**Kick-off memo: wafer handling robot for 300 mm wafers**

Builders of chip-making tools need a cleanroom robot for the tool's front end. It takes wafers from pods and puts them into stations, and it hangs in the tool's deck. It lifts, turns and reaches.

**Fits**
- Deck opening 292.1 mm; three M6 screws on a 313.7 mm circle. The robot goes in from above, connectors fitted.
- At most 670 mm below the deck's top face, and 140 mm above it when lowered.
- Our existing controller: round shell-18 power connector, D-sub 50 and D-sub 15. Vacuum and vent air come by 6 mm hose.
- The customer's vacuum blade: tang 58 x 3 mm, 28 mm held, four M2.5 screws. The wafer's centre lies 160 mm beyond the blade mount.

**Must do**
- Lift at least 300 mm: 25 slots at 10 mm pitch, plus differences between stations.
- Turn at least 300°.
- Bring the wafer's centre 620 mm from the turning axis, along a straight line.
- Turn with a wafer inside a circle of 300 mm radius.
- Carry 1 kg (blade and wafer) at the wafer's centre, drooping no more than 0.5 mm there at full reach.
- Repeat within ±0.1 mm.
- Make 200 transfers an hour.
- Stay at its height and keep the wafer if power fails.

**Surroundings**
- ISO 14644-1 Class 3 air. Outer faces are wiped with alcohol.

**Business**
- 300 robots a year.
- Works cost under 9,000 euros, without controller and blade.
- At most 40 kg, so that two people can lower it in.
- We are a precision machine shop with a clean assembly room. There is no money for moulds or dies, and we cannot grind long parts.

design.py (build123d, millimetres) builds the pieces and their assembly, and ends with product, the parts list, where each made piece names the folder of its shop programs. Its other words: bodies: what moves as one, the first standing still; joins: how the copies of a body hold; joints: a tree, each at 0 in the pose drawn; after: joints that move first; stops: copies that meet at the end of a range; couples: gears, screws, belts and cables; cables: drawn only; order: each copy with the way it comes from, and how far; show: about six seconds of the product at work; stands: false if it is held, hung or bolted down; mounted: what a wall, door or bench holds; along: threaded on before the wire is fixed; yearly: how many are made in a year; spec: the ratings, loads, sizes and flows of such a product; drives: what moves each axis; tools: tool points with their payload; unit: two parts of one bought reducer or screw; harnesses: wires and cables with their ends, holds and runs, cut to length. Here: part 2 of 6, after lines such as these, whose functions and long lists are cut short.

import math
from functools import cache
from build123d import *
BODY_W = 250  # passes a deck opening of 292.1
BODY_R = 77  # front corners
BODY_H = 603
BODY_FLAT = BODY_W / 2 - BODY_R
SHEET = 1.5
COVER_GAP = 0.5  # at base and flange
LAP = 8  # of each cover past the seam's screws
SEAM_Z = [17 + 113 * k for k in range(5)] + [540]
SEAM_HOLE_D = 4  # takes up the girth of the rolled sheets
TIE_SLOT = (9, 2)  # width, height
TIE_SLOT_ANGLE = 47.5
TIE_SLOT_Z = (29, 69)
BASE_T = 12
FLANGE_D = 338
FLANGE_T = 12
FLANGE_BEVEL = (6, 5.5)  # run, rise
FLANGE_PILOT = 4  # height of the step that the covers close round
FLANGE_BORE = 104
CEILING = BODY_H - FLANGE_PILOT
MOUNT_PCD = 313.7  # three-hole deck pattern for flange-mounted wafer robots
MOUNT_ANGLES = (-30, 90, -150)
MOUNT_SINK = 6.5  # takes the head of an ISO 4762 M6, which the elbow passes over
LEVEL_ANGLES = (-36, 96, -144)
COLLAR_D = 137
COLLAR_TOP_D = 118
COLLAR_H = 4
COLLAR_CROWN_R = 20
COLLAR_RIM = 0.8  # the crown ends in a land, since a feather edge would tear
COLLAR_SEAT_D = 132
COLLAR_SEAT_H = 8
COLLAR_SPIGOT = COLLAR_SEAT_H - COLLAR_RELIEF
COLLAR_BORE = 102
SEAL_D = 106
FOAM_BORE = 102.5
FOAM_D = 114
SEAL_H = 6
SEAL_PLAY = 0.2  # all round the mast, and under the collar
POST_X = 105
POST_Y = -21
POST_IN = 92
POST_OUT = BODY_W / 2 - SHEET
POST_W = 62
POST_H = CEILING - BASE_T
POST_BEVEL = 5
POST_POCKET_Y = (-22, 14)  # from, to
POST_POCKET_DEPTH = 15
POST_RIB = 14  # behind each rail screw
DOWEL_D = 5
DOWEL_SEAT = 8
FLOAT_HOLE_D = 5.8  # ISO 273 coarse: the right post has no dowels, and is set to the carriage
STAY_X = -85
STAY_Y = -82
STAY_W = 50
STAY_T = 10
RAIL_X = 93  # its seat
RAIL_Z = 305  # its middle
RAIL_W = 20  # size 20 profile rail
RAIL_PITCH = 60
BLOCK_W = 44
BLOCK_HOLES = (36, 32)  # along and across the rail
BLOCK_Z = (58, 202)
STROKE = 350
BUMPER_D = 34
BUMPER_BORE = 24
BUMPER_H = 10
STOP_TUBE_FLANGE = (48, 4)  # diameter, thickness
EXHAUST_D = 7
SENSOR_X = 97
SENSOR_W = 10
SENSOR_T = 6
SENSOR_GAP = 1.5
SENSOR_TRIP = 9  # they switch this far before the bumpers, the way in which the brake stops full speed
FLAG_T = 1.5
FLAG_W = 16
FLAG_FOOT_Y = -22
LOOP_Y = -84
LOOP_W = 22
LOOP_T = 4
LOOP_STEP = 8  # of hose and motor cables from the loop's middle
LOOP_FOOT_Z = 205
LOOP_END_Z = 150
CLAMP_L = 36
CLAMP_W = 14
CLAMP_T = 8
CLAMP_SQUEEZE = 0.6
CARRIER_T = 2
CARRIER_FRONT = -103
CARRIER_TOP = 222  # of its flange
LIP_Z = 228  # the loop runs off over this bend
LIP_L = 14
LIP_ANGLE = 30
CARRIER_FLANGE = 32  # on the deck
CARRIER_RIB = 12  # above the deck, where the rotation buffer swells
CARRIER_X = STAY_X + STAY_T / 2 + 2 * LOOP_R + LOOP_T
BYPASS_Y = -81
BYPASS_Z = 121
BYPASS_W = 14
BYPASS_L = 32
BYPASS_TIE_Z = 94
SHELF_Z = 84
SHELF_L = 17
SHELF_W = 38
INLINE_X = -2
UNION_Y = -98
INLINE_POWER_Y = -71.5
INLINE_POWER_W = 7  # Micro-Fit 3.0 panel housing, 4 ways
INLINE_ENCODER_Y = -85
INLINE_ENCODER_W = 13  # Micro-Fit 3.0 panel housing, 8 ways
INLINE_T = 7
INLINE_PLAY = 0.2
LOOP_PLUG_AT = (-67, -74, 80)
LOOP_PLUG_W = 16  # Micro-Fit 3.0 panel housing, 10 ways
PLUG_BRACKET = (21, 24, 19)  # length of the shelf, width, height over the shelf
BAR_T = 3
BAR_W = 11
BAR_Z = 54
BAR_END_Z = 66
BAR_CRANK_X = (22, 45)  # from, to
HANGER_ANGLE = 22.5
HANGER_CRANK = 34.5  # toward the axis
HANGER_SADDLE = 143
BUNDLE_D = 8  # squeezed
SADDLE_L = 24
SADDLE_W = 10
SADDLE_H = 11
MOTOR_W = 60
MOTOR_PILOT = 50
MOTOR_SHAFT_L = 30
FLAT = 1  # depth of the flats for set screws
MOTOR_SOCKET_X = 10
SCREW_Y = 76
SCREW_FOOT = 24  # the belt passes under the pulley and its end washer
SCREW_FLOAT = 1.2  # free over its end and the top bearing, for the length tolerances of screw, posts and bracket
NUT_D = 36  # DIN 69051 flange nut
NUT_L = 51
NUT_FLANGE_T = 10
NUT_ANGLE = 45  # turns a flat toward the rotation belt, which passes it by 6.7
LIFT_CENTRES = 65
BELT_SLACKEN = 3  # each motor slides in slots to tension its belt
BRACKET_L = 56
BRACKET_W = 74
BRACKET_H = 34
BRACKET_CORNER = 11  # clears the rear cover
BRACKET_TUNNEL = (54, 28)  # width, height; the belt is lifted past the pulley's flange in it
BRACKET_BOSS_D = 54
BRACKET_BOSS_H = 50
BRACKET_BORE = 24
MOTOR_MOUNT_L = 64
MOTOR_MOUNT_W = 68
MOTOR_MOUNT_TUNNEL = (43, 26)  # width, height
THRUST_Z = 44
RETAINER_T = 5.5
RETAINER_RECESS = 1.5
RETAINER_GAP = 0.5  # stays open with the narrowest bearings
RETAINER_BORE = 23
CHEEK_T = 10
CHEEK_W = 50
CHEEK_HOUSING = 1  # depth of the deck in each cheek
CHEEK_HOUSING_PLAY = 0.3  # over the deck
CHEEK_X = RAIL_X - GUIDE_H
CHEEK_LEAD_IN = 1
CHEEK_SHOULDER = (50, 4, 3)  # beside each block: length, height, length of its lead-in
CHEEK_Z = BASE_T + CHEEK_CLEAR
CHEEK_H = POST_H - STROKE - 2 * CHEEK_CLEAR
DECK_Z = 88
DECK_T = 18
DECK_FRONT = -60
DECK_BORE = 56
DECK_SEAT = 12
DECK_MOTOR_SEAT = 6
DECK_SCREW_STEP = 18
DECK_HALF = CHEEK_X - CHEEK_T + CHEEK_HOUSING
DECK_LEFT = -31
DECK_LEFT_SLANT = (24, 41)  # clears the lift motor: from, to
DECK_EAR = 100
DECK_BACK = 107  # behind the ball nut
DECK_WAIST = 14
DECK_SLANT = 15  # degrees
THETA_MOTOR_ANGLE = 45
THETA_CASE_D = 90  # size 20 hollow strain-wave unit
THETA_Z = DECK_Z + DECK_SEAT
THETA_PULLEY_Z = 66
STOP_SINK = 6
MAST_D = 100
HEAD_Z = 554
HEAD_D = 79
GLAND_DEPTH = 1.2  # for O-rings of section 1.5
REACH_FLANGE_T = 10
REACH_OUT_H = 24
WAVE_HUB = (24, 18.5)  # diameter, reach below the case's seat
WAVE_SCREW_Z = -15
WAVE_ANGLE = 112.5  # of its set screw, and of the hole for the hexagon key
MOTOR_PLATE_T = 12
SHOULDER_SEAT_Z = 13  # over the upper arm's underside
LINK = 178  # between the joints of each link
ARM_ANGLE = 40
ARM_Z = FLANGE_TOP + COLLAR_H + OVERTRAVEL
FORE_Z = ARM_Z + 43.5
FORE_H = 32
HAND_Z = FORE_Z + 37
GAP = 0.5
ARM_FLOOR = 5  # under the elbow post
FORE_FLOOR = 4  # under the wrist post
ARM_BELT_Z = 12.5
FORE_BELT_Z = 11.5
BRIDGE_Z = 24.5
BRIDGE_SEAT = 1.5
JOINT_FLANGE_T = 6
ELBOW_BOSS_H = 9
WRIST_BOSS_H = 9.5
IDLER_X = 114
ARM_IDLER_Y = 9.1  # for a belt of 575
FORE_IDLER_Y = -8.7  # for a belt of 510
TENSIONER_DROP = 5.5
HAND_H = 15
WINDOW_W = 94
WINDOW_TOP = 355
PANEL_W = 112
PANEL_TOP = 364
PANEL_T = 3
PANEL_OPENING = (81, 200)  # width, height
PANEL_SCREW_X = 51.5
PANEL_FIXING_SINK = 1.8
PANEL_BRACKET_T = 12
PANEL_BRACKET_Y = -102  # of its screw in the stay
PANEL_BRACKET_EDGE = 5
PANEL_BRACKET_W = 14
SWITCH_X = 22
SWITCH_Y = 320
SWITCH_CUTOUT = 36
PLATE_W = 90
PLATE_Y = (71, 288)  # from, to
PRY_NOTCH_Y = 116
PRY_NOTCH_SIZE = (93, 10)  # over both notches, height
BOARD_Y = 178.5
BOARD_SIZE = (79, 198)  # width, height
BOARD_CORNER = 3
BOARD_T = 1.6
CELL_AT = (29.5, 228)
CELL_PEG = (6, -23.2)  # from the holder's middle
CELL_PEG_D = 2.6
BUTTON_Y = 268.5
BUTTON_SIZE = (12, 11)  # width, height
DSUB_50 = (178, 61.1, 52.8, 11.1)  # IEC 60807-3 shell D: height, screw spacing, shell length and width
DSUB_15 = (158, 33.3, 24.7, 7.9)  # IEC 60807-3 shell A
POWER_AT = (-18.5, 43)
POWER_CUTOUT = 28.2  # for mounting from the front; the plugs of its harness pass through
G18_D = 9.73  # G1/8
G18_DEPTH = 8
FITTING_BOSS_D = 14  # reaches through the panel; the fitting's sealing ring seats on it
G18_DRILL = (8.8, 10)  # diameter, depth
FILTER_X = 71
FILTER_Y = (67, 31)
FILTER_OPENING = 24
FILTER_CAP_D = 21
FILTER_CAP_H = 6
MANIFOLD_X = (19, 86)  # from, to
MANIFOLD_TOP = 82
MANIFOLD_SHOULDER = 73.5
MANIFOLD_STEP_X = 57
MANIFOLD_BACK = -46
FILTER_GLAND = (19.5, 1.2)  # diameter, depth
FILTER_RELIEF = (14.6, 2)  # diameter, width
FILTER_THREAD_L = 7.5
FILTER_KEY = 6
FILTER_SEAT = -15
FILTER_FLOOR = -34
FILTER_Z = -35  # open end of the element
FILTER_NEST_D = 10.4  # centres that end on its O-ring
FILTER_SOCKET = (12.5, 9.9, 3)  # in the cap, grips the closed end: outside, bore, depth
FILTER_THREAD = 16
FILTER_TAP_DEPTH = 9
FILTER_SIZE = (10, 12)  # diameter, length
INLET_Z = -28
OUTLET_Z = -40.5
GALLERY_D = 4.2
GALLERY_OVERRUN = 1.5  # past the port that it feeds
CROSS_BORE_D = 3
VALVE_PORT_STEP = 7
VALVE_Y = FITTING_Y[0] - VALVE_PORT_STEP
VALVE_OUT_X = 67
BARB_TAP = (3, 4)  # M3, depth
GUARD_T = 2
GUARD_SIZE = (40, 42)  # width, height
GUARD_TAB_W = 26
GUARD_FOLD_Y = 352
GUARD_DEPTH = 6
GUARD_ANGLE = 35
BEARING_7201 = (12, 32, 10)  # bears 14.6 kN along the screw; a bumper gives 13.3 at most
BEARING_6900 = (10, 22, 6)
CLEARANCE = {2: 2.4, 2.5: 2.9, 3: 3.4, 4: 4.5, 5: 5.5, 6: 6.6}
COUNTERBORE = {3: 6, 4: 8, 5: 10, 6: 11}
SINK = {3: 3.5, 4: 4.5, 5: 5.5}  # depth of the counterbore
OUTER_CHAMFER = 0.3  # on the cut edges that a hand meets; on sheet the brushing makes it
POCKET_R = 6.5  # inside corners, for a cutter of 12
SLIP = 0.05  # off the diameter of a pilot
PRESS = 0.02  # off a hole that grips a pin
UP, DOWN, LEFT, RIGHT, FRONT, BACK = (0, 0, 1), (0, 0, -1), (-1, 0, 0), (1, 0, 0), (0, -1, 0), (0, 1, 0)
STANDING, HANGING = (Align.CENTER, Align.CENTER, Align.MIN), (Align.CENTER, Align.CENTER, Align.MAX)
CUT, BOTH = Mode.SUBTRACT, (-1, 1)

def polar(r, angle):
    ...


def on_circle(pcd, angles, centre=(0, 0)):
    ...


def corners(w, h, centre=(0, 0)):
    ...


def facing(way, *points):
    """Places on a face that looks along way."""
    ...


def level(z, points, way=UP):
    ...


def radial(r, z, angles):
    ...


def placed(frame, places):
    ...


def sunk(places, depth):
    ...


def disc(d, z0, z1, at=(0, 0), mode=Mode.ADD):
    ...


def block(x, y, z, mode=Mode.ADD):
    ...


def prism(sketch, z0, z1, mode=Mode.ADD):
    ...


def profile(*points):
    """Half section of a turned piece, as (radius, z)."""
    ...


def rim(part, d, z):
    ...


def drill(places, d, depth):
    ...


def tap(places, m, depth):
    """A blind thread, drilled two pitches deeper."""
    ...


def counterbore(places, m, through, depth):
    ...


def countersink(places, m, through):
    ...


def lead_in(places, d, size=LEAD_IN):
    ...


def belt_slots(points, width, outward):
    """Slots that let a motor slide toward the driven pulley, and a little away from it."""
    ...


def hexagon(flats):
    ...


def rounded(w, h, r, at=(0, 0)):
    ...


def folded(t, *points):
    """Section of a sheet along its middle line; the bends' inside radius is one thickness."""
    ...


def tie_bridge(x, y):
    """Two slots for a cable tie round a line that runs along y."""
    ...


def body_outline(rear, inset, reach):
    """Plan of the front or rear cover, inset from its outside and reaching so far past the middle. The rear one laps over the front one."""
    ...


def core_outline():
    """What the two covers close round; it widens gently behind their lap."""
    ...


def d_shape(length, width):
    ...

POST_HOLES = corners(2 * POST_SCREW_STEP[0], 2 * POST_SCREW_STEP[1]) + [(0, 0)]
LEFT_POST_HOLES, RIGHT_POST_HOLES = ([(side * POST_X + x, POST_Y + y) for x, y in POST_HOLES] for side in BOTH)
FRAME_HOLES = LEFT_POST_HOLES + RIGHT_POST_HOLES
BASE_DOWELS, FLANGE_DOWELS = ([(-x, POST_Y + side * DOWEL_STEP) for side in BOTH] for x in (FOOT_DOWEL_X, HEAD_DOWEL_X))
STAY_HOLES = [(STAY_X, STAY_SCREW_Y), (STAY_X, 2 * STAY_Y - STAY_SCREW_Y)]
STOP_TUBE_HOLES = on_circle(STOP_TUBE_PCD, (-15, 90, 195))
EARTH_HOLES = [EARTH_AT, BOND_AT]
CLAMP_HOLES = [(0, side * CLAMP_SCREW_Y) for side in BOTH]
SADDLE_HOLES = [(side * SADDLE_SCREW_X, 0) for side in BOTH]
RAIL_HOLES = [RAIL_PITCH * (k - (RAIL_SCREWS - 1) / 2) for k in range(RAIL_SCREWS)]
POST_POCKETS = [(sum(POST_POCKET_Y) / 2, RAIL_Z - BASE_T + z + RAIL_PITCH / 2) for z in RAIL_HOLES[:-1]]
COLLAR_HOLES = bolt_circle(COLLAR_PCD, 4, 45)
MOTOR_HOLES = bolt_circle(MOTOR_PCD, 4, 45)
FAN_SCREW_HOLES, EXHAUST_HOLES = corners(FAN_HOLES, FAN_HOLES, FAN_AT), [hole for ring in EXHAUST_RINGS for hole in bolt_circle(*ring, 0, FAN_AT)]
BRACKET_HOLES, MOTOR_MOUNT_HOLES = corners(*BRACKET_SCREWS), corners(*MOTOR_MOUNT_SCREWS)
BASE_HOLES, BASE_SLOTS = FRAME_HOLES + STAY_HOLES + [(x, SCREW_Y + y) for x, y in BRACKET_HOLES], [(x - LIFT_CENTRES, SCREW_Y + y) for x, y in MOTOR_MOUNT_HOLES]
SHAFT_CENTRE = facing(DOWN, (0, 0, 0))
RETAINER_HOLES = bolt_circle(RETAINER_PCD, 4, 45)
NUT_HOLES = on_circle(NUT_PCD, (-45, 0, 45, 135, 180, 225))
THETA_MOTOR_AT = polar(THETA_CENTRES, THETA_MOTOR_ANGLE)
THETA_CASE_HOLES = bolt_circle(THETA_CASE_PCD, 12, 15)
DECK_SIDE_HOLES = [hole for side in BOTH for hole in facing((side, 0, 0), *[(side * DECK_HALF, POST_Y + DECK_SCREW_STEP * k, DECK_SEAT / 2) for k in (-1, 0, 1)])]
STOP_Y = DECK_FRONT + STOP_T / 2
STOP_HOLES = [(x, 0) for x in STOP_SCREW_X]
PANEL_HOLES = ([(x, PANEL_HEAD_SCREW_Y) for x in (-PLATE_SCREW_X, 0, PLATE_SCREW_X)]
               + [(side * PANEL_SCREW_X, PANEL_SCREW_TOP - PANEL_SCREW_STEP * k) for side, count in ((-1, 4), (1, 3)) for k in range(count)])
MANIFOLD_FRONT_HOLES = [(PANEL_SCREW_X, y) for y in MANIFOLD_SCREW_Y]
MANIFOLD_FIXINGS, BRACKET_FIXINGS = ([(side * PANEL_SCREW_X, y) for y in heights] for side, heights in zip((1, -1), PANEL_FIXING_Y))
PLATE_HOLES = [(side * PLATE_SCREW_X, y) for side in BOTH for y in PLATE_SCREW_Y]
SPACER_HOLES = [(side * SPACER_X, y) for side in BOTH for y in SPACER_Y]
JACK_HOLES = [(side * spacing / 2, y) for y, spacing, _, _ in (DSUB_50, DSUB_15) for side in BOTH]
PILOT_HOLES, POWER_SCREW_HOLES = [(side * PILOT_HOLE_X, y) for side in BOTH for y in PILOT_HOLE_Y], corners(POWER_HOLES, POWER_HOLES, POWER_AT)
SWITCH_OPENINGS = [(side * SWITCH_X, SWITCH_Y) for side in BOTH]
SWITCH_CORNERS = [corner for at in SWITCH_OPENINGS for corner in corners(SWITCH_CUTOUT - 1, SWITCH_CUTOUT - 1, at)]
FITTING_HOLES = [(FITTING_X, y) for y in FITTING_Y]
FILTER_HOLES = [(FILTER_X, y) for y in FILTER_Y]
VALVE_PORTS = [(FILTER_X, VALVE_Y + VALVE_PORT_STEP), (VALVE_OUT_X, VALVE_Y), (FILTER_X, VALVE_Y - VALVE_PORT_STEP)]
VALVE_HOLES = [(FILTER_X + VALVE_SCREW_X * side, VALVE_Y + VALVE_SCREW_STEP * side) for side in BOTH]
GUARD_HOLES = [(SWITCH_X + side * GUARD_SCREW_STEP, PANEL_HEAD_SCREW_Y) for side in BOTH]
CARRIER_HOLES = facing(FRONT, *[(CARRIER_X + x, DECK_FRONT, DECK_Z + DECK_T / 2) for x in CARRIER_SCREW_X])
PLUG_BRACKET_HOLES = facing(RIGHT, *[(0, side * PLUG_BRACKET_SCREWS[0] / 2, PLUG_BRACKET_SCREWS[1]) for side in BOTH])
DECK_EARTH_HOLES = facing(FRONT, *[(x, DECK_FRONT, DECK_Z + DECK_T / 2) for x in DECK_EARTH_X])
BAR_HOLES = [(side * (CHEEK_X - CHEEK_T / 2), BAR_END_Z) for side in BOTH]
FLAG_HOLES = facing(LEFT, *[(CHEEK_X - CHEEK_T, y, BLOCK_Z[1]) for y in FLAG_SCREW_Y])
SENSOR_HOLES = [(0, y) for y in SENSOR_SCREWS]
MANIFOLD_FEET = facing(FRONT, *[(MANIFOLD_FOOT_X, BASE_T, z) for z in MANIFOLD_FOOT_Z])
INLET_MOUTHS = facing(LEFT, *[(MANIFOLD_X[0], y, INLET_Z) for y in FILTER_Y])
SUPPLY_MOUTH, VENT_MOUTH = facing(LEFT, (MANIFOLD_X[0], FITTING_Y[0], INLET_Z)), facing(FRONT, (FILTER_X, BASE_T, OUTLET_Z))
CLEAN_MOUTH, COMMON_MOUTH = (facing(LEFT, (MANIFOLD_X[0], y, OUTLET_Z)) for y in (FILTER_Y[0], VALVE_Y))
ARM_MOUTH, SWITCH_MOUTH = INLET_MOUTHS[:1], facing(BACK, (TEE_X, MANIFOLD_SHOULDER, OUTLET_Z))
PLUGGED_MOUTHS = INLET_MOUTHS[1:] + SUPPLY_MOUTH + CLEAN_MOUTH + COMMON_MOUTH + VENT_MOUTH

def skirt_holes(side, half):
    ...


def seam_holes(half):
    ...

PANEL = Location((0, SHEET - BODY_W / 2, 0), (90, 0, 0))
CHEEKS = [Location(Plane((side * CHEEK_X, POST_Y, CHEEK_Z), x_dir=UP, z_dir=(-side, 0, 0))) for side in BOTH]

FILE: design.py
STAY, DECK = Pos(STAY_X, STAY_Y, BASE_T), Pos(0, 0, DECK_Z)
LEFT_POST, RIGHT_POST = (Pos(side * POST_X, POST_Y, BASE_T) for side in BOTH)
POST_FRONT = Location((0, POST_Y - POST_W / 2, 0), (90, 0, 0))
LIMIT_SENSORS = [POST_FRONT * Pos(SENSOR_X, BLOCK_Z[1] + STROKE / 2 + end * ((STROKE + FLAG_W) / 2 - SENSOR_TRIP)) for end in BOTH]
STAY_CLAMPS = [Location(Plane((STAY_X + STAY_T / 2, LOOP_Y, z), x_dir=DOWN, z_dir=RIGHT)) for z in (LOOP_FOOT_Z, LOOP_END_Z + STROKE / 2)]
CARRIER_CLAMP = Location(Plane((CARRIER_X, LOOP_Y, LOOP_END_Z), x_dir=DOWN, z_dir=LEFT))
LOOP_CLAMPS = STAY_CLAMPS + [CARRIER_CLAMP]
INLINE_POWER, INLINE_ENCODER, UNION = (Pos(INLINE_X, y, SHELF_Z) for y in (INLINE_POWER_Y, INLINE_ENCODER_Y, UNION_Y))
LOOP_PLUG, PLUG_SHELF = Pos(*LOOP_PLUG_AT), Pos(STAY_X + STAY_T / 2, *LOOP_PLUG_AT[1:])
CABLE_BAR = Location((0, POST_Y + CHEEK_W / 2 + BAR_T, 0), (90, 0, 0))
DECK_EDGE = Location((DECK_HALF, DECK_WAIST, DECK_Z + DECK_T / 2), (0, 0, DECK_SLANT)) * Rot(90, 0, 0)
TIE_MOUNTS = {  # each on its piece, with the line along x
    "lift power front": ("base", Location((-40, -50, BASE_T), (0, 0, 90))),
    "lift power rear": ("base", Location((-46, 12, BASE_T), (0, 0, 135))),
    "lift power riser": ("motor mount", Location((-LIFT_CENTRES - 16, SCREW_Y - MOTOR_MOUNT_W / 2, BASE_T + 26), (90, 0, 120))),
    "lift encoder front": ("base", Location((-22, -44, BASE_T), (0, 0, 90))),
    "lift encoder rear": ("base", Location((-29, 12, BASE_T), (0, 0, 125))),
    "fan rear": ("base", Location((40, 6, BASE_T), (0, 0, 80))),
    "fan front": ("base", Location((32, -46, BASE_T), (0, 0, 85))),
    "fan riser": ("manifold", PANEL * Location((32, 59, MANIFOLD_BACK), (180, 0, 90))),
    "hose floor": ("base", Pos(-36, LOOP_Y - LOOP_STEP, BASE_T)),
    "hose riser": ("stay", STAY_CLAMPS[0] * Pos(80, -LOOP_STEP)),
    "power riser": ("stay", STAY_CLAMPS[0] * Pos(80, LOOP_STEP)),
    **{f"sensor {k + 1}": ("post", POST_FRONT * Location((111.5, 495 - 120 * k, 0), (0, 0, 90))) for k in range(4)},
    "cheek": ("cheek", Location((CHEEK_X - CHEEK_T / 2, POST_Y + CHEEK_W / 2, BLOCK_Z[0] - 8), (-90, 0, 0))),
    "deck edge": ("deck", DECK_EDGE * Location((30, 0, 0), (0, 0, 90))),
}
ON_CARRIAGE = ("cheek", "deck")
BRACKET, MOTOR_MOUNT = Pos(0, SCREW_Y, BASE_T), Pos(-LIFT_CENTRES, SCREW_Y, BASE_T)
RETAINER = BRACKET * Pos(0, 0, BRACKET_BOSS_H + RETAINER_GAP)
BALL_NUT, STOP_TUBE = Location((0, SCREW_Y, DECK_Z), (0, 0, NUT_ANGLE)), Pos(0, SCREW_Y, CEILING)
ROTATION_STOP = Pos(0, STOP_Y, DECK_Z + DECK_T)
PANEL_BRACKETS = [Pos(0, 0, z - PANEL_BRACKET_T / 2) for _, z in BRACKET_FIXINGS]
LIFT_MOTOR = Location((-LIFT_CENTRES, SCREW_Y, BASE_T + BRACKET_H), (180, 0, 0))
ADHESIVE_MOUNTS = [*(PANEL * Location((48, y, -PANEL_T), (180, 0, 90)) for y in (170, 260)), LIFT_MOTOR * Location((MOTOR_SOCKET_X, MOTOR_W / 2, -45), (-90, 0, 90))]
LIFT_SHAFT, SHAFT_END = LIFT_MOTOR * Rot(0, 0, 180), Location((0, 0, MOTOR_SHAFT_L), (180, 0, 0))
LIFT_MOTOR_PULLEY, LIFT_SCREW_PULLEY = LIFT_SHAFT * SHAFT_END, Pos(0, SCREW_Y, SCREW_FOOT)
END_WASHERS = placed(LIFT_SCREW_PULLEY, SHAFT_CENTRE) + placed(LIFT_MOTOR_PULLEY, SHAFT_CENTRE)
THETA = Pos(0, 0, THETA_Z)
THETA_MOTOR = Location((*THETA_MOTOR_AT, DECK_Z + DECK_MOTOR_SEAT), (180, 0, 0))
THETA_MOTOR_PULLEY, THETA_INPUT_PULLEY = Pos(*THETA_MOTOR_AT, THETA_PULLEY_Z), Pos(0, 0, THETA_PULLEY_Z)
HEAD = Pos(0, 0, HEAD_Z)
REACH_MOTOR = HEAD * Pos(0, 0, -REACH_FLANGE_T - MOTOR_PLATE_T)
WAVE, WAVE_SCREW = HEAD * Rot(0, 0, WAVE_ANGLE), radial(WAVE_HUB[0] / 2, WAVE_SCREW_Z, [0])
HANGER = HEAD * Rot(0, 0, HANGER_ANGLE) * Location(Plane((HEAD_D / 2 - FLAT, 0, -REACH_FLANGE_T - MOTOR_PLATE_T / 2), x_dir=BACK, z_dir=RIGHT))
SADDLES = [CABLE_BAR * Pos(0, BAR_Z, BAR_T), HANGER * Location((0, -HANGER_SADDLE, -HANGER_CRANK), (0, 180, 0))]
SHAFT = Location((0, 0, HEAD_Z + REACH_OUT_H), (0, 0, ARM_ANGLE))
ARM = Location((0, 0, ARM_Z), (0, 0, ARM_ANGLE))
ELBOW_POST = ARM * Location((LINK, 0, ARM_FLOOR), (0, 0, 180))
FORE = ARM * Location((LINK, 0, FORE_Z - ARM_Z), (0, 0, 180))
WRIST_POST = FORE * Location((LINK, 0, FORE_FLOOR), (0, 0, 180))
HAND = FORE * Location((LINK, 0, HAND_Z - FORE_Z), (0, 0, 90))
TENSIONERS = [ARM * Pos(IDLER_X, ARM_IDLER_Y, ARM_BELT_Z - TENSIONER_DROP), FORE * Location((IDLER_X, FORE_IDLER_Y, FORE_BELT_Z - TENSIONER_DROP), (0, 0, 180))]

# Heights on the joint posts, from the link's floor
HUB_Z = JOINT_FLANGE_T + 1
ELBOW_HUB_TOP, WRIST_HUB_TOP = FORE_Z - ARM_Z - ARM_FLOOR, HAND_Z - FORE_Z - FORE_FLOOR
ELBOW_BOSS_Z, WRIST_BOSS_Z = ELBOW_HUB_TOP + FORE_H - ELBOW_BOSS_H, WRIST_HUB_TOP + HAND_H - WRIST_BOSS_H
NECK_TOP = ARM_Z + SHOULDER_SEAT_Z
SHAFT_L = ARM_Z + BRIDGE_Z + BRIDGE_SEAT - HEAD_Z - REACH_OUT_H


# ---------------------------------------------------------------- frame

def tie_holes(piece, place=Location()):
    return [place.inverse() * mount for on, mount in TIE_MOUNTS.values() if on == piece]


def make_base_plate():
    with BuildPart() as base:
        prism(core_outline(), 0, BASE_T)
        counterbore(level(0, BASE_HOLES, DOWN), 5, BASE_T, SINK[5])
        drill(level(BASE_T, RIGHT_POST_HOLES), FLOAT_HOLE_D, BASE_T)
        prism(belt_slots(BASE_SLOTS, CLEARANCE[5], 180), 0, BASE_T, CUT)
        prism(belt_slots(BASE_SLOTS, COUNTERBORE[5], 180), 0, SINK[5], CUT)
        counterbore(sunk(placed(PANEL, MANIFOLD_FEET), -BASE_T), 4, BASE_T, SINK[4])
        drill(level(BASE_T, BASE_DOWELS), DOWEL_D - PRESS, BASE_T)
        drill(level(BASE_T, FAN_SCREW_HOLES + EARTH_HOLES), 4, BASE_T)
        drill(level(BASE_T, EXHAUST_HOLES), EXHAUST_D, BASE_T)
        tap(skirt_holes(-1, POST_OUT) + skirt_holes(1, POST_OUT) + tie_holes("base"), 3, 8)
    return base.part


def post_holes(side):
    """For the rail, and for the covers' seam."""
    seat, outer = (side * (x - POST_X) for x in (RAIL_X, POST_OUT))
    return (facing((-side, 0, 0), *[(seat, 0, RAIL_Z - BASE_T + z) for z in RAIL_HOLES]),
            facing((side, 0, 0), *[(outer, -POST_Y, z - BASE_T) for z in SEAM_Z]))


POST_FOOT_DOWELS, POST_HEAD_DOWELS = placed(LEFT_POST.inverse(), level(BASE_T, BASE_DOWELS, DOWN)), placed(LEFT_POST.inverse(), level(CEILING, FLANGE_DOWELS))
POST_SENSOR_HOLES = [RIGHT_POST.inverse() * sensor * Pos(*hole) for sensor in LIMIT_SENSORS for hole in SENSOR_HOLES] + tie_holes("post", RIGHT_POST)


def post(side):
    """Carries a rail in a shallow seat on its inner face and the covers' seam on its ribbed outer face."""
    inner, seat, outer = (side * (x - POST_X) for x in (POST_IN, RAIL_X, POST_OUT))
    rail_holes, cover_holes = post_holes(side)
    with BuildPart() as bar:
        block((inner, outer), (-POST_W / 2, POST_W / 2), (0, POST_H))
        chamfer(bar.edges().filter_by(Axis.Z).sort_by_distance((outer, -POST_W / 2, 0))[0], POST_BEVEL)  # clears the cover's corner
        block((inner, seat), (-RAIL_W / 2, RAIL_W / 2 + GAP), (0, POST_H), CUT)
        with BuildSketch(Plane.YZ.offset(outer)):
            with Locations(*POST_POCKETS):
                RectangleRounded(POST_POCKET_Y[1] - POST_POCKET_Y[0], RAIL_PITCH - POST_RIB, POCKET_R)
        extrude(amount=-side * POST_POCKET_DEPTH, mode=CUT)
        tap(rail_holes, 5, 12.5)
        tap(cover_holes, 3, 6)
        tap(level(0, POST_HOLES, DOWN) + level(POST_H, POST_HOLES), 5, 11)
    return bar.part


def make_left_post():
    """Dowelled to base and flange: its rail is the datum of the lift."""
    with BuildPart() as bar:
        add(post(-1))
        drill(POST_FOOT_DOWELS, DOWEL_D + PRESS, DOWEL_SEAT)
        drill(POST_HEAD_DOWELS, DOWEL_D - PRESS, DOWEL_SEAT)
    return bar.part


def make_right_post():
    with BuildPart() as bar:
        add(post(1))
        tap(POST_SENSOR_HOLES, 3, 8)
    return bar.part


STAY_CLAMP_HOLES = [hole for clamp in STAY_CLAMPS for hole in placed(clamp, level(-STAY_T, CLAMP_HOLES, DOWN))]
STAY_BRACKET_HOLES = facing(LEFT, *[(STAY_X - STAY_T / 2, PANEL_BRACKET_Y, z) for _, z in BRACKET_FIXINGS])


def make_cable_stay():
    """The loop's fixed end is clamped to it, and the loop unrolls against its face."""
    holes = [(0, y - STAY_Y) for _, y in STAY_HOLES]
    with BuildPart() as stay:
        Box(STAY_T, STAY_W, POST_H, align=STANDING)
        tap(level(0, holes, DOWN) + level(POST_H, holes[:1]), 5, 11)
        drill(placed(STAY.inverse(), STAY_CLAMP_HOLES), CLEARANCE[3], STAY_T)
        drill(placed(STAY.inverse(), STAY_BRACKET_HOLES), CLEARANCE[4], STAY_T)
        drill(tie_holes("stay", STAY) + placed(STAY.inverse() * PLUG_SHELF, PLUG_BRACKET_HOLES), 3, STAY_T)
    return stay.part


def plug_opening():
    with BuildSketch() as opening:
        with Locations(PLUG_SHELF.inverse() * LOOP_PLUG):
            Rectangle(INLINE_T + INLINE_PLAY, LOOP_PLUG_W + INLINE_PLAY)
    return opening.sketch


def make_plug_bracket():
    """Holds the loop's power connector; the inlet's harness plugs in from below"""
    t, (long, wide, high) = CARRIER_T, PLUG_BRACKET
    with BuildPart() as bracket:
        extrude(Plane.XZ * folded(t, (t / 2, high), (t / 2, -t / 2), (long, -t / 2)), amount=wide / 2, both=True)
        prism(plug_opening(), -t, 0, CUT)
        drill(sunk(PLUG_BRACKET_HOLES, -t), CLEARANCE[3], t)
    return bracket.part


def make_loop_clamp():
    """Presses the flat cable onto the stay or the carrier."""
    with BuildPart() as clamp:
        Box(CLAMP_W, CLAMP_L, CLAMP_T, align=STANDING)
        Box(CLAMP_W, LOOP_W, LOOP_T - CLAMP_SQUEEZE, align=STANDING, mode=CUT)
        drill(level(CLAMP_T, CLAMP_HOLES), 3, CLAMP_T)
    return clamp.part


def carrier_web_openings():
    """In y and z: for the clamp's screws, and for the rotation motor's lines, which go down behind the web."""
    with BuildSketch() as openings:
        with Locations(*[(LOOP_Y + y, LOOP_END_Z) for _, y in CLAMP_HOLES]):
            Circle(CLEARANCE[3] / 2)
        with Locations((BYPASS_Y, BYPASS_Z)):
            SlotOverall(BYPASS_L, BYPASS_W, rotation=90)
        add(tie_bridge(BYPASS_Y, BYPASS_TIE_Z))
    return openings.sketch


def carrier_shelf_openings():
    with BuildSketch() as openings:
        for y, width in ((INLINE_POWER_Y, INLINE_POWER_W), (INLINE_ENCODER_Y, INLINE_ENCODER_W)):
            with Locations((INLINE_X, y)):
                Rectangle(INLINE_T + INLINE_PLAY, width + INLINE_PLAY)
        with Locations((INLINE_X, UNION_Y)):
            Circle(CLEARANCE[5] / 2)
    return openings.sketch


def make_loop_carrier():
    """Takes the loop's moving end along with the carriage and backs its leg; the mast's lines plug into its shelf from below."""
    t = CARRIER_T
    web, flange, shelf = CARRIER_X + t / 2, DECK_FRONT - t / 2, SHELF_Z - t / 2
    rise, flare = polar(LIP_L, LIP_ANGLE)
    with BuildPart() as carrier:
        prism(folded(t, (web, CARRIER_FRONT), (web, flange), (CARRIER_X + CARRIER_FLANGE, flange)), DECK_Z, CARRIER_TOP)
        block((CARRIER_X + CARRIER_RIB, CARRIER_X + CARRIER_FLANGE), (DECK_FRONT - t, DECK_FRONT), (DECK_Z + DECK_T, CARRIER_TOP), CUT)
        extrude(Plane.XZ.offset(-CARRIER_FRONT) * folded(t, (web + flare, LIP_Z + rise), (web, LIP_Z), (web, shelf), (CARRIER_X - SHELF_L, shelf)), amount=SHELF_W, dir=BACK)
        extrude(Plane.YZ.offset(CARRIER_X) * carrier_web_openings(), amount=t, mode=CUT)
        prism(carrier_shelf_openings(), SHELF_Z - t, SHELF_Z, CUT)
        drill(sunk(CARRIER_HOLES, -t), CLEARANCE[4], t)
    return carrier.part

def make_cable_bar():
    """Ties the cheeks together, and holds the mast's lines still on the axis, under the reducer."""
    (inner, outer), half = BAR_CRANK_X, BAR_W / 2
    middle = [(-CHEEK_X, BAR_END_Z), (-outer, BAR_END_Z), (-inner, BAR_Z), (inner, BAR_Z), (outer, BAR_END_Z), (CHEEK_X, BAR_END_Z)]
    with BuildPart() as bar:
        with BuildSketch() as plan:
            Polygon(*[(x, y - half) for x, y in middle], *[(x, y + half) for x, y in reversed(middle)], align=None)
            fillet(plan.vertices(), 3)
        extrude(amount=BAR_T)
        drill(level(BAR_T, BAR_HOLES + [(x, BAR_Z) for x, _ in SADDLE_HOLES]), CLEARANCE[3], BAR_T)
    return bar.part


def make_saddle_clamp():
    """Squeezes the mast's bundle, so that its twist doesn't reach the plugs."""
    with BuildPart() as saddle:
        with BuildSketch(Plane.XZ):
            Rectangle(SADDLE_L, SADDLE_H, align=(Align.CENTER, Align.MIN))
            SlotOverall(2 * (BUNDLE_D - CLAMP_SQUEEZE), BUNDLE_D, rotation=90, mode=CUT)
        extrude(amount=SADDLE_W / 2, both=True)
        drill(level(SADDLE_H, SADDLE_HOLES), 3, SADDLE_H)
    return saddle.part


FLAG_BEND = (CHEEK_X - CHEEK_T - FLAG_T / 2, POST_Y - POST_W / 2 - SENSOR_T - SENSOR_GAP - FLAG_T / 2)
FLAG_LINE = [(FLAG_BEND[0], FLAG_FOOT_Y), FLAG_BEND, (SENSOR_X + SENSOR_W / 2, FLAG_BEND[1])]


def make_limit_flag():
    """Passes in front of the inductive over-travel sensors."""
    with BuildPart() as flag:
        prism(folded(FLAG_T, *FLAG_LINE), BLOCK_Z[1] - FLAG_W / 2, BLOCK_Z[1] + FLAG_W / 2)
        drill(sunk(FLAG_HOLES, -FLAG_T), CLEARANCE[3], FLAG_T)
    return flag.part


def make_top_flange():
    r, (run, rise) = FLANGE_D / 2, FLANGE_BEVEL
    through = FLANGE_T + FLANGE_PILOT
    with BuildPart() as flange:
        revolve(profile((0, 0), (r - OUTER_CHAMFER, 0), (r, OUTER_CHAMFER), (r, FLANGE_T - rise), (r - run, FLANGE_T), (0, FLANGE_T)), Axis.Z)
        prism(core_outline(), -FLANGE_PILOT, 0)
        disc(FLANGE_BORE, -FLANGE_PILOT, FLANGE_T, mode=CUT)
        disc(COLLAR_SEAT_D, FLANGE_T - COLLAR_SEAT_H, FLANGE_T, mode=CUT)
        chamfer(rim(flange, COLLAR_SEAT_D, FLANGE_T), OUTER_CHAMFER)
        counterbore(level(FLANGE_T, on_circle(MOUNT_PCD, MOUNT_ANGLES)), 6, FLANGE_T, MOUNT_SINK)
        drill(level(FLANGE_T, on_circle(MOUNT_PCD, LEVEL_ANGLES)), 8, FLANGE_T)
        counterbore(level(FLANGE_T, FRAME_HOLES + STAY_HOLES[:1]), 5, through, SINK[5])
        drill(level(FLANGE_T, RIGHT_POST_HOLES), FLOAT_HOLE_D, through)
        counterbore(level(-FLANGE_PILOT, COLLAR_HOLES, DOWN), 3, through, SINK[3])
        drill(level(-FLANGE_PILOT, FLANGE_DOWELS, DOWN), DOWEL_D + PRESS, DOWEL_SEAT)
        tap(placed(Pos(0, SCREW_Y), level(-FLANGE_PILOT, STOP_TUBE_HOLES, DOWN)), 3, 7)
        top_bearing = level(-FLANGE_PILOT, [(0, SCREW_Y)], DOWN)  # floating seat
        drill(top_bearing, BEARING_6900[1], BEARING_6900[2] + SCREW_FLOAT)
        lead_in(top_bearing, BEARING_6900[1])
    return flange.part


def make_mast_collar():
    with BuildPart() as collar:
        with BuildSketch(Plane.XZ):
            with BuildLine():
                Polyline((COLLAR_TOP_D / 2, COLLAR_H), (COLLAR_BORE / 2, COLLAR_H), (COLLAR_BORE / 2, SEAL_H - COLLAR_SEAT_H), (FOAM_D / 2, SEAL_H - COLLAR_SEAT_H),
                         (FOAM_D / 2, -COLLAR_SPIGOT), ((COLLAR_SEAT_D - SLIP) / 2, -COLLAR_SPIGOT), ((COLLAR_SEAT_D - SLIP) / 2, 0), (COLLAR_D / 2, 0), (COLLAR_D / 2, COLLAR_RIM))
                RadiusArc((COLLAR_TOP_D / 2, COLLAR_H), (COLLAR_D / 2, COLLAR_RIM), COLLAR_CROWN_R)
            make_face()
        revolve(axis=Axis.Z)
        tap(level(-COLLAR_SPIGOT, COLLAR_HOLES, DOWN), 3, 6.5)
    return collar.part


def make_seal_ring():
    with BuildPart() as ring:
        disc(SEAL_D, 0, SEAL_H - SEAL_PLAY)
        disc(MAST_D + 2 * SEAL_PLAY, 0, SEAL_H, mode=CUT)
    return ring.part


def make_foam_ring():
    with BuildPart() as ring:
        disc(FOAM_D, 0, SEAL_H)
        disc(FOAM_BORE, 0, SEAL_H, mode=CUT)  # squeezed by 30 % round the seal ring
    return ring.part


# ---------------------------------------------------------------- covers and panel

def panel_window():
    return rounded(WINDOW_W, WINDOW_TOP - BASE_T, 1, (0, (WINDOW_TOP + BASE_T) / 2))


def make_front_cover():
    corner = Pos(BODY_FLAT, -BODY_FLAT)
    filter_angle = math.degrees(math.asin((FILTER_X - BODY_FLAT) / BODY_R)) - 90
    with BuildPart() as cover:
        prism(body_outline(False, 0, LAP), COVER_GAP, BODY_H - COVER_GAP)
        prism(body_outline(False, SHEET, LAP), 0, BODY_H, CUT)
        extrude(PANEL * panel_window(), amount=2 * SHEET, both=True, mode=CUT)
        for z in FILTER_Y:
            drill(placed(corner, radial(BODY_R + 1, z, [filter_angle])), FILTER_OPENING, 5)
        for z in TIE_SLOT_Z:
            with Locations(corner * Rot(0, 0, TIE_SLOT_ANGLE) * Pos(0, -BODY_R, z)):
                Box(TIE_SLOT[0], 4 * SHEET, TIE_SLOT[1], mode=CUT)
        for view in ((0, -BODY_W, SEAM_Z[-1]), (BODY_W, -BODY_W, SEAM_Z[-1])):  # the window in the front, ports and slots in the corner
            chamfer(cover.faces().sort_by_distance(view)[0].inner_wires().edges(), OUTER_CHAMFER)
        drill(placed(PANEL, level(SHEET, PANEL_HOLES + MANIFOLD_FRONT_HOLES)) + skirt_holes(-1, BODY_W / 2), CLEARANCE[3], 2 * SHEET)
        drill(seam_holes(BODY_W / 2), SEAM_HOLE_D, SHEET)
    return cover.part


def make_rear_cover():
    with BuildPart() as cover:
        prism(body_outline(True, 0, LAP), COVER_GAP, BODY_H - COVER_GAP)
        prism(body_outline(True, SHEET, LAP), 0, BODY_H, CUT)
        seams = cover.edges().filter_by(Axis.Z).group_by(Axis.Y)[0].sort_by(Axis.X)
        chamfer([seams.first, seams.last], OUTER_CHAMFER)
        drill(skirt_holes(1, BODY_W / 2), CLEARANCE[3], SHEET)
        drill(seam_holes(BODY_W / 2 + SHEET), SEAM_HOLE_D, SHEET)
    return cover.part


def make_connector_panel():
    with BuildPart() as panel:
        block((-PANEL_W / 2, PANEL_W / 2), (BASE_T, PANEL_TOP), (-PANEL_T, 0))
        extrude(PANEL.inverse() * body_outline(False, SHEET, 0), amount=BODY_H, dir=BACK, mode=Mode.INTERSECT)  # its edges follow the cover
        with BuildSketch():
            with Locations(*SWITCH_OPENINGS):
                Rectangle(SWITCH_CUTOUT, SWITCH_CUTOUT)
            with Locations((0, BOARD_Y)):
                RectangleRounded(*PANEL_OPENING, 3)
            with Locations((0, PRY_NOTCH_Y)):
                RectangleRounded(*PRY_NOTCH_SIZE, 2)
            with Locations(POWER_AT):
                Circle(POWER_CUTOUT / 2)
        extrude(amount=-PANEL_T, mode=CUT)
        drill(level(0, PANEL_HOLES + PLATE_HOLES + POWER_SCREW_HOLES), 3, PANEL_T)
        countersink(level(0, GUARD_HOLES), 3, PANEL_T)  # under the cover
        drill(level(0, MANIFOLD_FRONT_HOLES), CLEARANCE[3], PANEL_T)
        counterbore(level(0, MANIFOLD_FIXINGS + BRACKET_FIXINGS), 3, PANEL_T, PANEL_FIXING_SINK)
        drill(level(0, PILOT_HOLES + SWITCH_CORNERS), 2.5, PANEL_T)
        drill(level(0, FITTING_HOLES), FITTING_BOSS_D + GAP, PANEL_T)
    return panel.part


PANEL_BRACKET_FOOT = facing(LEFT, (STAY_X + STAY_T / 2, PANEL_BRACKET_Y, PANEL_BRACKET_T / 2))
PANEL_BRACKET_NOSE = facing(FRONT, (-PANEL_SCREW_X, PANEL_T - POST_OUT, PANEL_BRACKET_T / 2))


def make_panel_bracket():
    """Reaches from the stay to the panel, which so stays on the frame when the cover is off"""
    stay, panel, wide = STAY_X + STAY_T / 2, PANEL_T - POST_OUT, PANEL_BRACKET_W
    right, back = PANEL_BRACKET_EDGE - PANEL_SCREW_X, PANEL_BRACKET_Y + PANEL_BRACKET_EDGE
    with BuildPart() as bracket:
        with BuildSketch():
            Polygon((stay, back), (stay, back - wide), (right - wide, panel), (right, panel), (right, panel + wide), (stay + wide, back), align=None)
        extrude(amount=PANEL_BRACKET_T)
        tap(PANEL_BRACKET_FOOT, 4, 11.5)
        tap(PANEL_BRACKET_NOSE, 3, 8)
    return bracket.part


def make_finger_guard():
    """Stands behind the unused switch opening, in front of the moving carriage"""
    t, near, far, foot = GUARD_T, -PANEL_T, -PANEL_T - GUARD_DEPTH, SWITCH_Y - GUARD_SIZE[1] / 2
    low, setback = GUARD_FOLD_Y - GUARD_DEPTH / math.tan(math.radians(GUARD_ANGLE)), t * math.tan(math.radians(GUARD_ANGLE / 2))
    front, back = [(GUARD_FOLD_Y, near), (low, far)], [(low + setback, far - t), (GUARD_FOLD_Y + setback, near - t)]
    with BuildPart() as guard:
        with BuildSketch(Plane.YZ.offset(SWITCH_X)) as fold:
            Polygon((PANEL_TOP, near), *front, (foot, far), (foot, far - t), *back, (PANEL_TOP, near - t), align=None)
            for corner, radius in zip(front + back, (2 * t, t, 2 * t, t)):
                fillet(fold.vertices().sort_by_distance((*corner, 0))[0], radius)
        extrude(amount=GUARD_TAB_W / 2, both=True)
        prism(rounded(*GUARD_SIZE, 2, (SWITCH_X, SWITCH_Y)), far - t, far)
        drill(level(near, GUARD_HOLES), CLEARANCE[3], t)
    return guard.part


def make_board_plate():
    with BuildPart() as plate:
        prism(rounded(PLATE_W, PLATE_Y[1] - PLATE_Y[0], 1, (0, sum(PLATE_Y) / 2)), 0, SHEET)
        chamfer(plate.edges().group_by(Axis.Z)[-1], OUTER_CHAMFER)
        prism(rounded(BUTTON_SIZE[0] + 1.5, BUTTON_SIZE[1] + 1.5, 0.5, (0, BUTTON_Y)), 0, SHEET, CUT)
        for y, _, length, width in (DSUB_50, DSUB_15):
            prism(Pos(0, y) * d_shape(length + 2, width + 2), 0, SHEET, CUT)
        drill(level(SHEET, JACK_HOLES), 3.1, SHEET)
        drill(level(SHEET, PLATE_HOLES), CLEARANCE[3], SHEET)
        countersink(level(SHEET, SPACER_HOLES), 2, SHEET)
    return plate.part


def make_junction_board():
    with BuildPart() as board:
        prism(rounded(*BOARD_SIZE, BOARD_CORNER), 0, BOARD_T)
        drill(level(BOARD_T, [(x, y - BOARD_Y) for x, y in SPACER_HOLES]), 2.2, BOARD_T)
        drill([Pos(*CELL_AT, BOARD_T) * Pos(0, -BOARD_Y) * Rot(0, 0, turn) * Pos(*CELL_PEG) for turn in (0, 180)], CELL_PEG_D, BOARD_T)
    return board.part


def make_manifold():
    """Air from the arm passes the upper filter before it reaches the vacuum switch and the valve's common port.
    The valve joins that port to the vacuum fitting, or through the lower filter to the vent fitting."""
    left = MANIFOLD_X[0]
    with BuildPart() as manifold:
        block((MANIFOLD_STEP_X, MANIFOLD_X[1]), (BASE_T, MANIFOLD_TOP), (MANIFOLD_BACK, FILTER_SEAT))
        block((left, MANIFOLD_STEP_X), (BASE_T, MANIFOLD_SHOULDER), (MANIFOLD_BACK, -PANEL_T))
        for at in FITTING_HOLES:
            disc(FITTING_BOSS_D, -PANEL_T, 0, at)
        filters, fittings = level(FILTER_SEAT, FILTER_HOLES), level(0, FITTING_HOLES)
        drill(filters, FILTER_THREAD - 1, FILTER_SEAT - FILTER_FLOOR)
        drill(filters, FILTER_THREAD, FILTER_TAP_DEPTH)
        drill(filters, *FILTER_GLAND)
        drill(filters, FILTER_NEST_D, FILTER_SEAT - FILTER_Z + GLAND_DEPTH)
        drill(filters, CROSS_BORE_D, FILTER_SEAT - OUTLET_Z)
        drill(fittings, G18_D, G18_DEPTH)
        drill(fittings, *G18_DRILL)
        drill(fittings, CROSS_BORE_D, -INLET_Z)
        drill(INLET_MOUTHS, GALLERY_D, FILTER_X - left - 6)
        drill(CLEAN_MOUTH, GALLERY_D, FILTER_X - left)
        drill(SUPPLY_MOUTH, GALLERY_D, FILTER_X - left + GALLERY_OVERRUN)
        drill(SWITCH_MOUTH, GALLERY_D, MANIFOLD_SHOULDER - VALVE_Y)  # joins the upper filter's clean side to the common gallery
        drill(COMMON_MOUTH, GALLERY_D, VALVE_OUT_X - left + GALLERY_OVERRUN)
        drill(VENT_MOUTH, GALLERY_D, VALVE_Y - VALVE_PORT_STEP - BASE_T + GALLERY_OVERRUN)
        tap(PLUGGED_MOUTHS + ARM_MOUTH, 5, 6.5)
        tap(SWITCH_MOUTH, 5, BARB_TAP[1])
        drill(level(MANIFOLD_BACK, VALVE_PORTS[:1], DOWN), 2, INLET_Z - MANIFOLD_BACK)
        drill(level(MANIFOLD_BACK, VALVE_PORTS[1:], DOWN), 2, OUTLET_Z - MANIFOLD_BACK)
        tap(level(MANIFOLD_BACK, VALVE_HOLES, DOWN), 2.5, 5)
        tap(level(-PANEL_T, MANIFOLD_FRONT_HOLES + MANIFOLD_FIXINGS), 3, 8)
        tap(MANIFOLD_FEET, 4, 10)
        tap(tie_holes("manifold", PANEL), 3, 8)
    return manifold.part


FILTER_TOP = FILTER_Z + FILTER_SIZE[1] - FILTER_SEAT


def make_filter_cap():
    """Its socket presses the element onto its O-ring, and draws it out through the cover."""
    nose_d, socket_d, grip = FILTER_SOCKET
    with BuildPart() as cap:
        disc(FILTER_CAP_D, 0, FILTER_CAP_H)
        chamfer(rim(cap, FILTER_CAP_D, FILTER_CAP_H), 1)
        disc(FILTER_THREAD, -FILTER_THREAD_L, -FILTER_RELIEF[1])  # M16x1
        chamfer(rim(cap, FILTER_THREAD, -FILTER_THREAD_L), 0.7)
        disc(FILTER_RELIEF[0], -FILTER_RELIEF[1], 0)
        disc(nose_d, FILTER_TOP - grip, -FILTER_THREAD_L)
        disc(socket_d, FILTER_TOP - grip, FILTER_TOP, mode=CUT)
        lead_in(facing(DOWN, (0, 0, FILTER_TOP - grip)), socket_d)
        with Locations((0, 0, FILTER_CAP_H)):
            Cone(FILTER_KEY / 2, FILTER_KEY / 2 + 2.5, 2.5, align=HANGING, mode=CUT)
        disc(FILTER_KEY, -1.5, 0, mode=CUT)
        prism(hexagon(FILTER_KEY + 0.1), 0, FILTER_CAP_H, CUT)
    return cap.part


# ---------------------------------------------------------------- lift and carriage

def belt_bridge(length, width, tunnel, holes):
    """Stands on the base, astride the lift belt."""
    with BuildSketch() as plan:
        Rectangle(length, width)
        chamfer(plan.vertices(), BRACKET_CORNER)
    prism(plan.sketch, 0, BRACKET_H)
    block((-length, length), (-tunnel[0] / 2, tunnel[0] / 2), (0, tunnel[1]), CUT)
    tap(level(0, holes, DOWN), 5, 11)


def make_lift_bracket():
    """Houses the screw's fixed bearings, which carry all that is lifted."""
    with BuildPart() as bracket:
        belt_bridge(BRACKET_L, BRACKET_W, BRACKET_TUNNEL, BRACKET_HOLES)
        disc(BRACKET_BOSS_D, BRACKET_H, BRACKET_BOSS_H)
        disc(BRACKET_BORE, 0, BRACKET_BOSS_H, mode=CUT)
        disc(BEARING_7201[1], THRUST_Z - BASE_T, BRACKET_BOSS_H, mode=CUT)
        lead_in([Pos(0, 0, BRACKET_BOSS_H)], BEARING_7201[1])
        tap(level(BRACKET_BOSS_H, RETAINER_HOLES), 4, 9.5)
    return bracket.part


def make_lift_motor_mount():
    with BuildPart() as mount:
        belt_bridge(MOTOR_MOUNT_L, MOTOR_MOUNT_W, MOTOR_MOUNT_TUNNEL, MOTOR_MOUNT_HOLES)
        disc(MOTOR_PILOT, 0, BRACKET_H, mode=CUT)
        lead_in([Pos(0, 0, BRACKET_H)], MOTOR_PILOT)
        tap(level(BRACKET_H, MOTOR_HOLES), 4, 7)
        tap(tie_holes("motor mount", MOTOR_MOUNT), 3, 8)
    return mount.part


def make_bearing_retainer():
    """Its recess clamps the outer rings, and its face carries the lower bumper."""
    with BuildPart() as retainer:
        disc(BRACKET_BOSS_D, 0, RETAINER_T)
        disc(BEARING_7201[1] + GAP, 0, RETAINER_RECESS, mode=CUT)
        disc(RETAINER_BORE, 0, RETAINER_T, mode=CUT)
        countersink(level(RETAINER_T, RETAINER_HOLES), 4, RETAINER_T)
    return retainer.part


STOP_TUBE_L = CEILING - BUMPER_H - (DECK_Z + NUT_L - NUT_FLANGE_T + STROKE)


def make_stop_tube():
    """Hangs from the flange round the ball screw, and carries the upper bumper."""
    flange_d, flange_t = STOP_TUBE_FLANGE
    with BuildPart() as tube:
        disc(BUMPER_D, -STOP_TUBE_L, 0)
        disc(flange_d, -flange_t, 0)
        disc(BUMPER_BORE, -STOP_TUBE_L, 0, mode=CUT)
        drill(level(0, STOP_TUBE_HOLES), CLEARANCE[3], flange_t)
    return tube.part


def make_carriage_deck():
    slant_end, bay = DECK_WAIST + (DECK_EAR - DECK_HALF) * math.tan(math.radians(DECK_SLANT)), MOTOR_W + 2 * BELT_SLACKEN
    with BuildPart() as deck:
        with BuildSketch() as plan:
            Polygon((-DECK_HALF, DECK_FRONT), (DECK_HALF, DECK_FRONT), (DECK_HALF, DECK_WAIST), (DECK_EAR, slant_end), (DECK_EAR, DECK_EAR),
                    (0, DECK_BACK), (DECK_LEFT, DECK_BACK), (DECK_LEFT, DECK_LEFT_SLANT[1]), (-DECK_HALF, DECK_LEFT_SLANT[0]), align=None)
            fillet(plan.vertices(), POCKET_R)
        extrude(amount=DECK_T)
        disc(DECK_BORE, 0, DECK_T, mode=CUT)
        disc(THETA_CASE_D, DECK_SEAT, DECK_T, mode=CUT)
        lead_in([Pos(0, 0, DECK_T)], THETA_CASE_D)
        drill(level(DECK_SEAT, THETA_CASE_HOLES), 3, DECK_SEAT)
        disc(NUT_D + GAP, 0, DECK_T, (0, SCREW_Y), CUT)
        drill(placed(DECK.inverse() * BALL_NUT, level(DECK_T, NUT_HOLES)), 6, DECK_T)
        prism(Pos(*THETA_MOTOR_AT) * rounded(2 * bay, 2 * bay, POCKET_R, (bay / 2, bay / 2)), DECK_MOTOR_SEAT, DECK_T, CUT)
        prism(belt_slots([THETA_MOTOR_AT], MOTOR_PILOT + 0.1, THETA_MOTOR_ANGLE), 0, DECK_T, CUT)
        prism(Pos(*THETA_MOTOR_AT) * belt_slots(MOTOR_HOLES, CLEARANCE[4], THETA_MOTOR_ANGLE), 0, DECK_T, CUT)
        counterbore(placed(Pos(0, STOP_Y), level(0, STOP_HOLES, DOWN)), 5, DECK_T, STOP_SINK)
        tap(DECK_SIDE_HOLES, 5, 10)
        tap(placed(DECK.inverse(), CARRIER_HOLES + DECK_EARTH_HOLES), 4, 9)
        tap(tie_holes("deck", DECK), 3, 8)
    return deck.part


CHEEK_BLOCK_HOLES = [hole for z in BLOCK_Z for hole in corners(*BLOCK_HOLES, (z - CHEEK_Z, 0))]
CHEEK_DECK_HOLES = [(DECK_Z + DECK_SEAT / 2 - CHEEK_Z, DECK_SCREW_STEP * k) for k in (-1, 0, 1)]
CHEEK_BAR_HOLES = [hole for side in BOTH for hole in facing((0, side, 0), (BAR_END_Z - CHEEK_Z, side * CHEEK_W / 2, CHEEK_T / 2))]


def make_carriage_cheek():
    """Lies on two guide blocks, with a shoulder against the datum side of each, which squares it to the rail. The deck lies on the lower flank of its housing."""
    (long, high, lead), datum = CHEEK_SHOULDER, BLOCK_W / 2
    with BuildPart() as cheek:
        block((0, CHEEK_H), (-CHEEK_W / 2, CHEEK_W / 2), (0, CHEEK_T))
        chamfer(cheek.edges().filter_by(Axis.Y).sort_by_distance((0, 0, 0))[0], CHEEK_LEAD_IN)  # leads it in past the blocks
        with BuildSketch():
            with Locations(*[(z - CHEEK_Z - long / 2, 0) for z in BLOCK_Z]):
                Polygon((0, datum + CHEEK_LEAD_IN), (lead, datum), (long, datum), (long, CHEEK_W / 2), (0, CHEEK_W / 2), align=None)
        extrude(amount=-high)
        block((DECK_Z - CHEEK_Z, DECK_Z - CHEEK_Z + DECK_T + CHEEK_HOUSING_PLAY), (-CHEEK_W / 2, CHEEK_W / 2), (CHEEK_T - CHEEK_HOUSING, CHEEK_T), CUT)
        counterbore(level(CHEEK_T, CHEEK_BLOCK_HOLES), 5, CHEEK_T, SINK[5])
        counterbore(level(0, CHEEK_DECK_HOLES, DOWN), 5, CHEEK_T, SINK[5])
        tap(CHEEK_BAR_HOLES + tie_holes("cheek", CHEEKS[1]), 3, 8)
        drill(placed(CHEEKS[1].inverse(), FLAG_HOLES), 3, CHEEK_T)
    return cheek.part
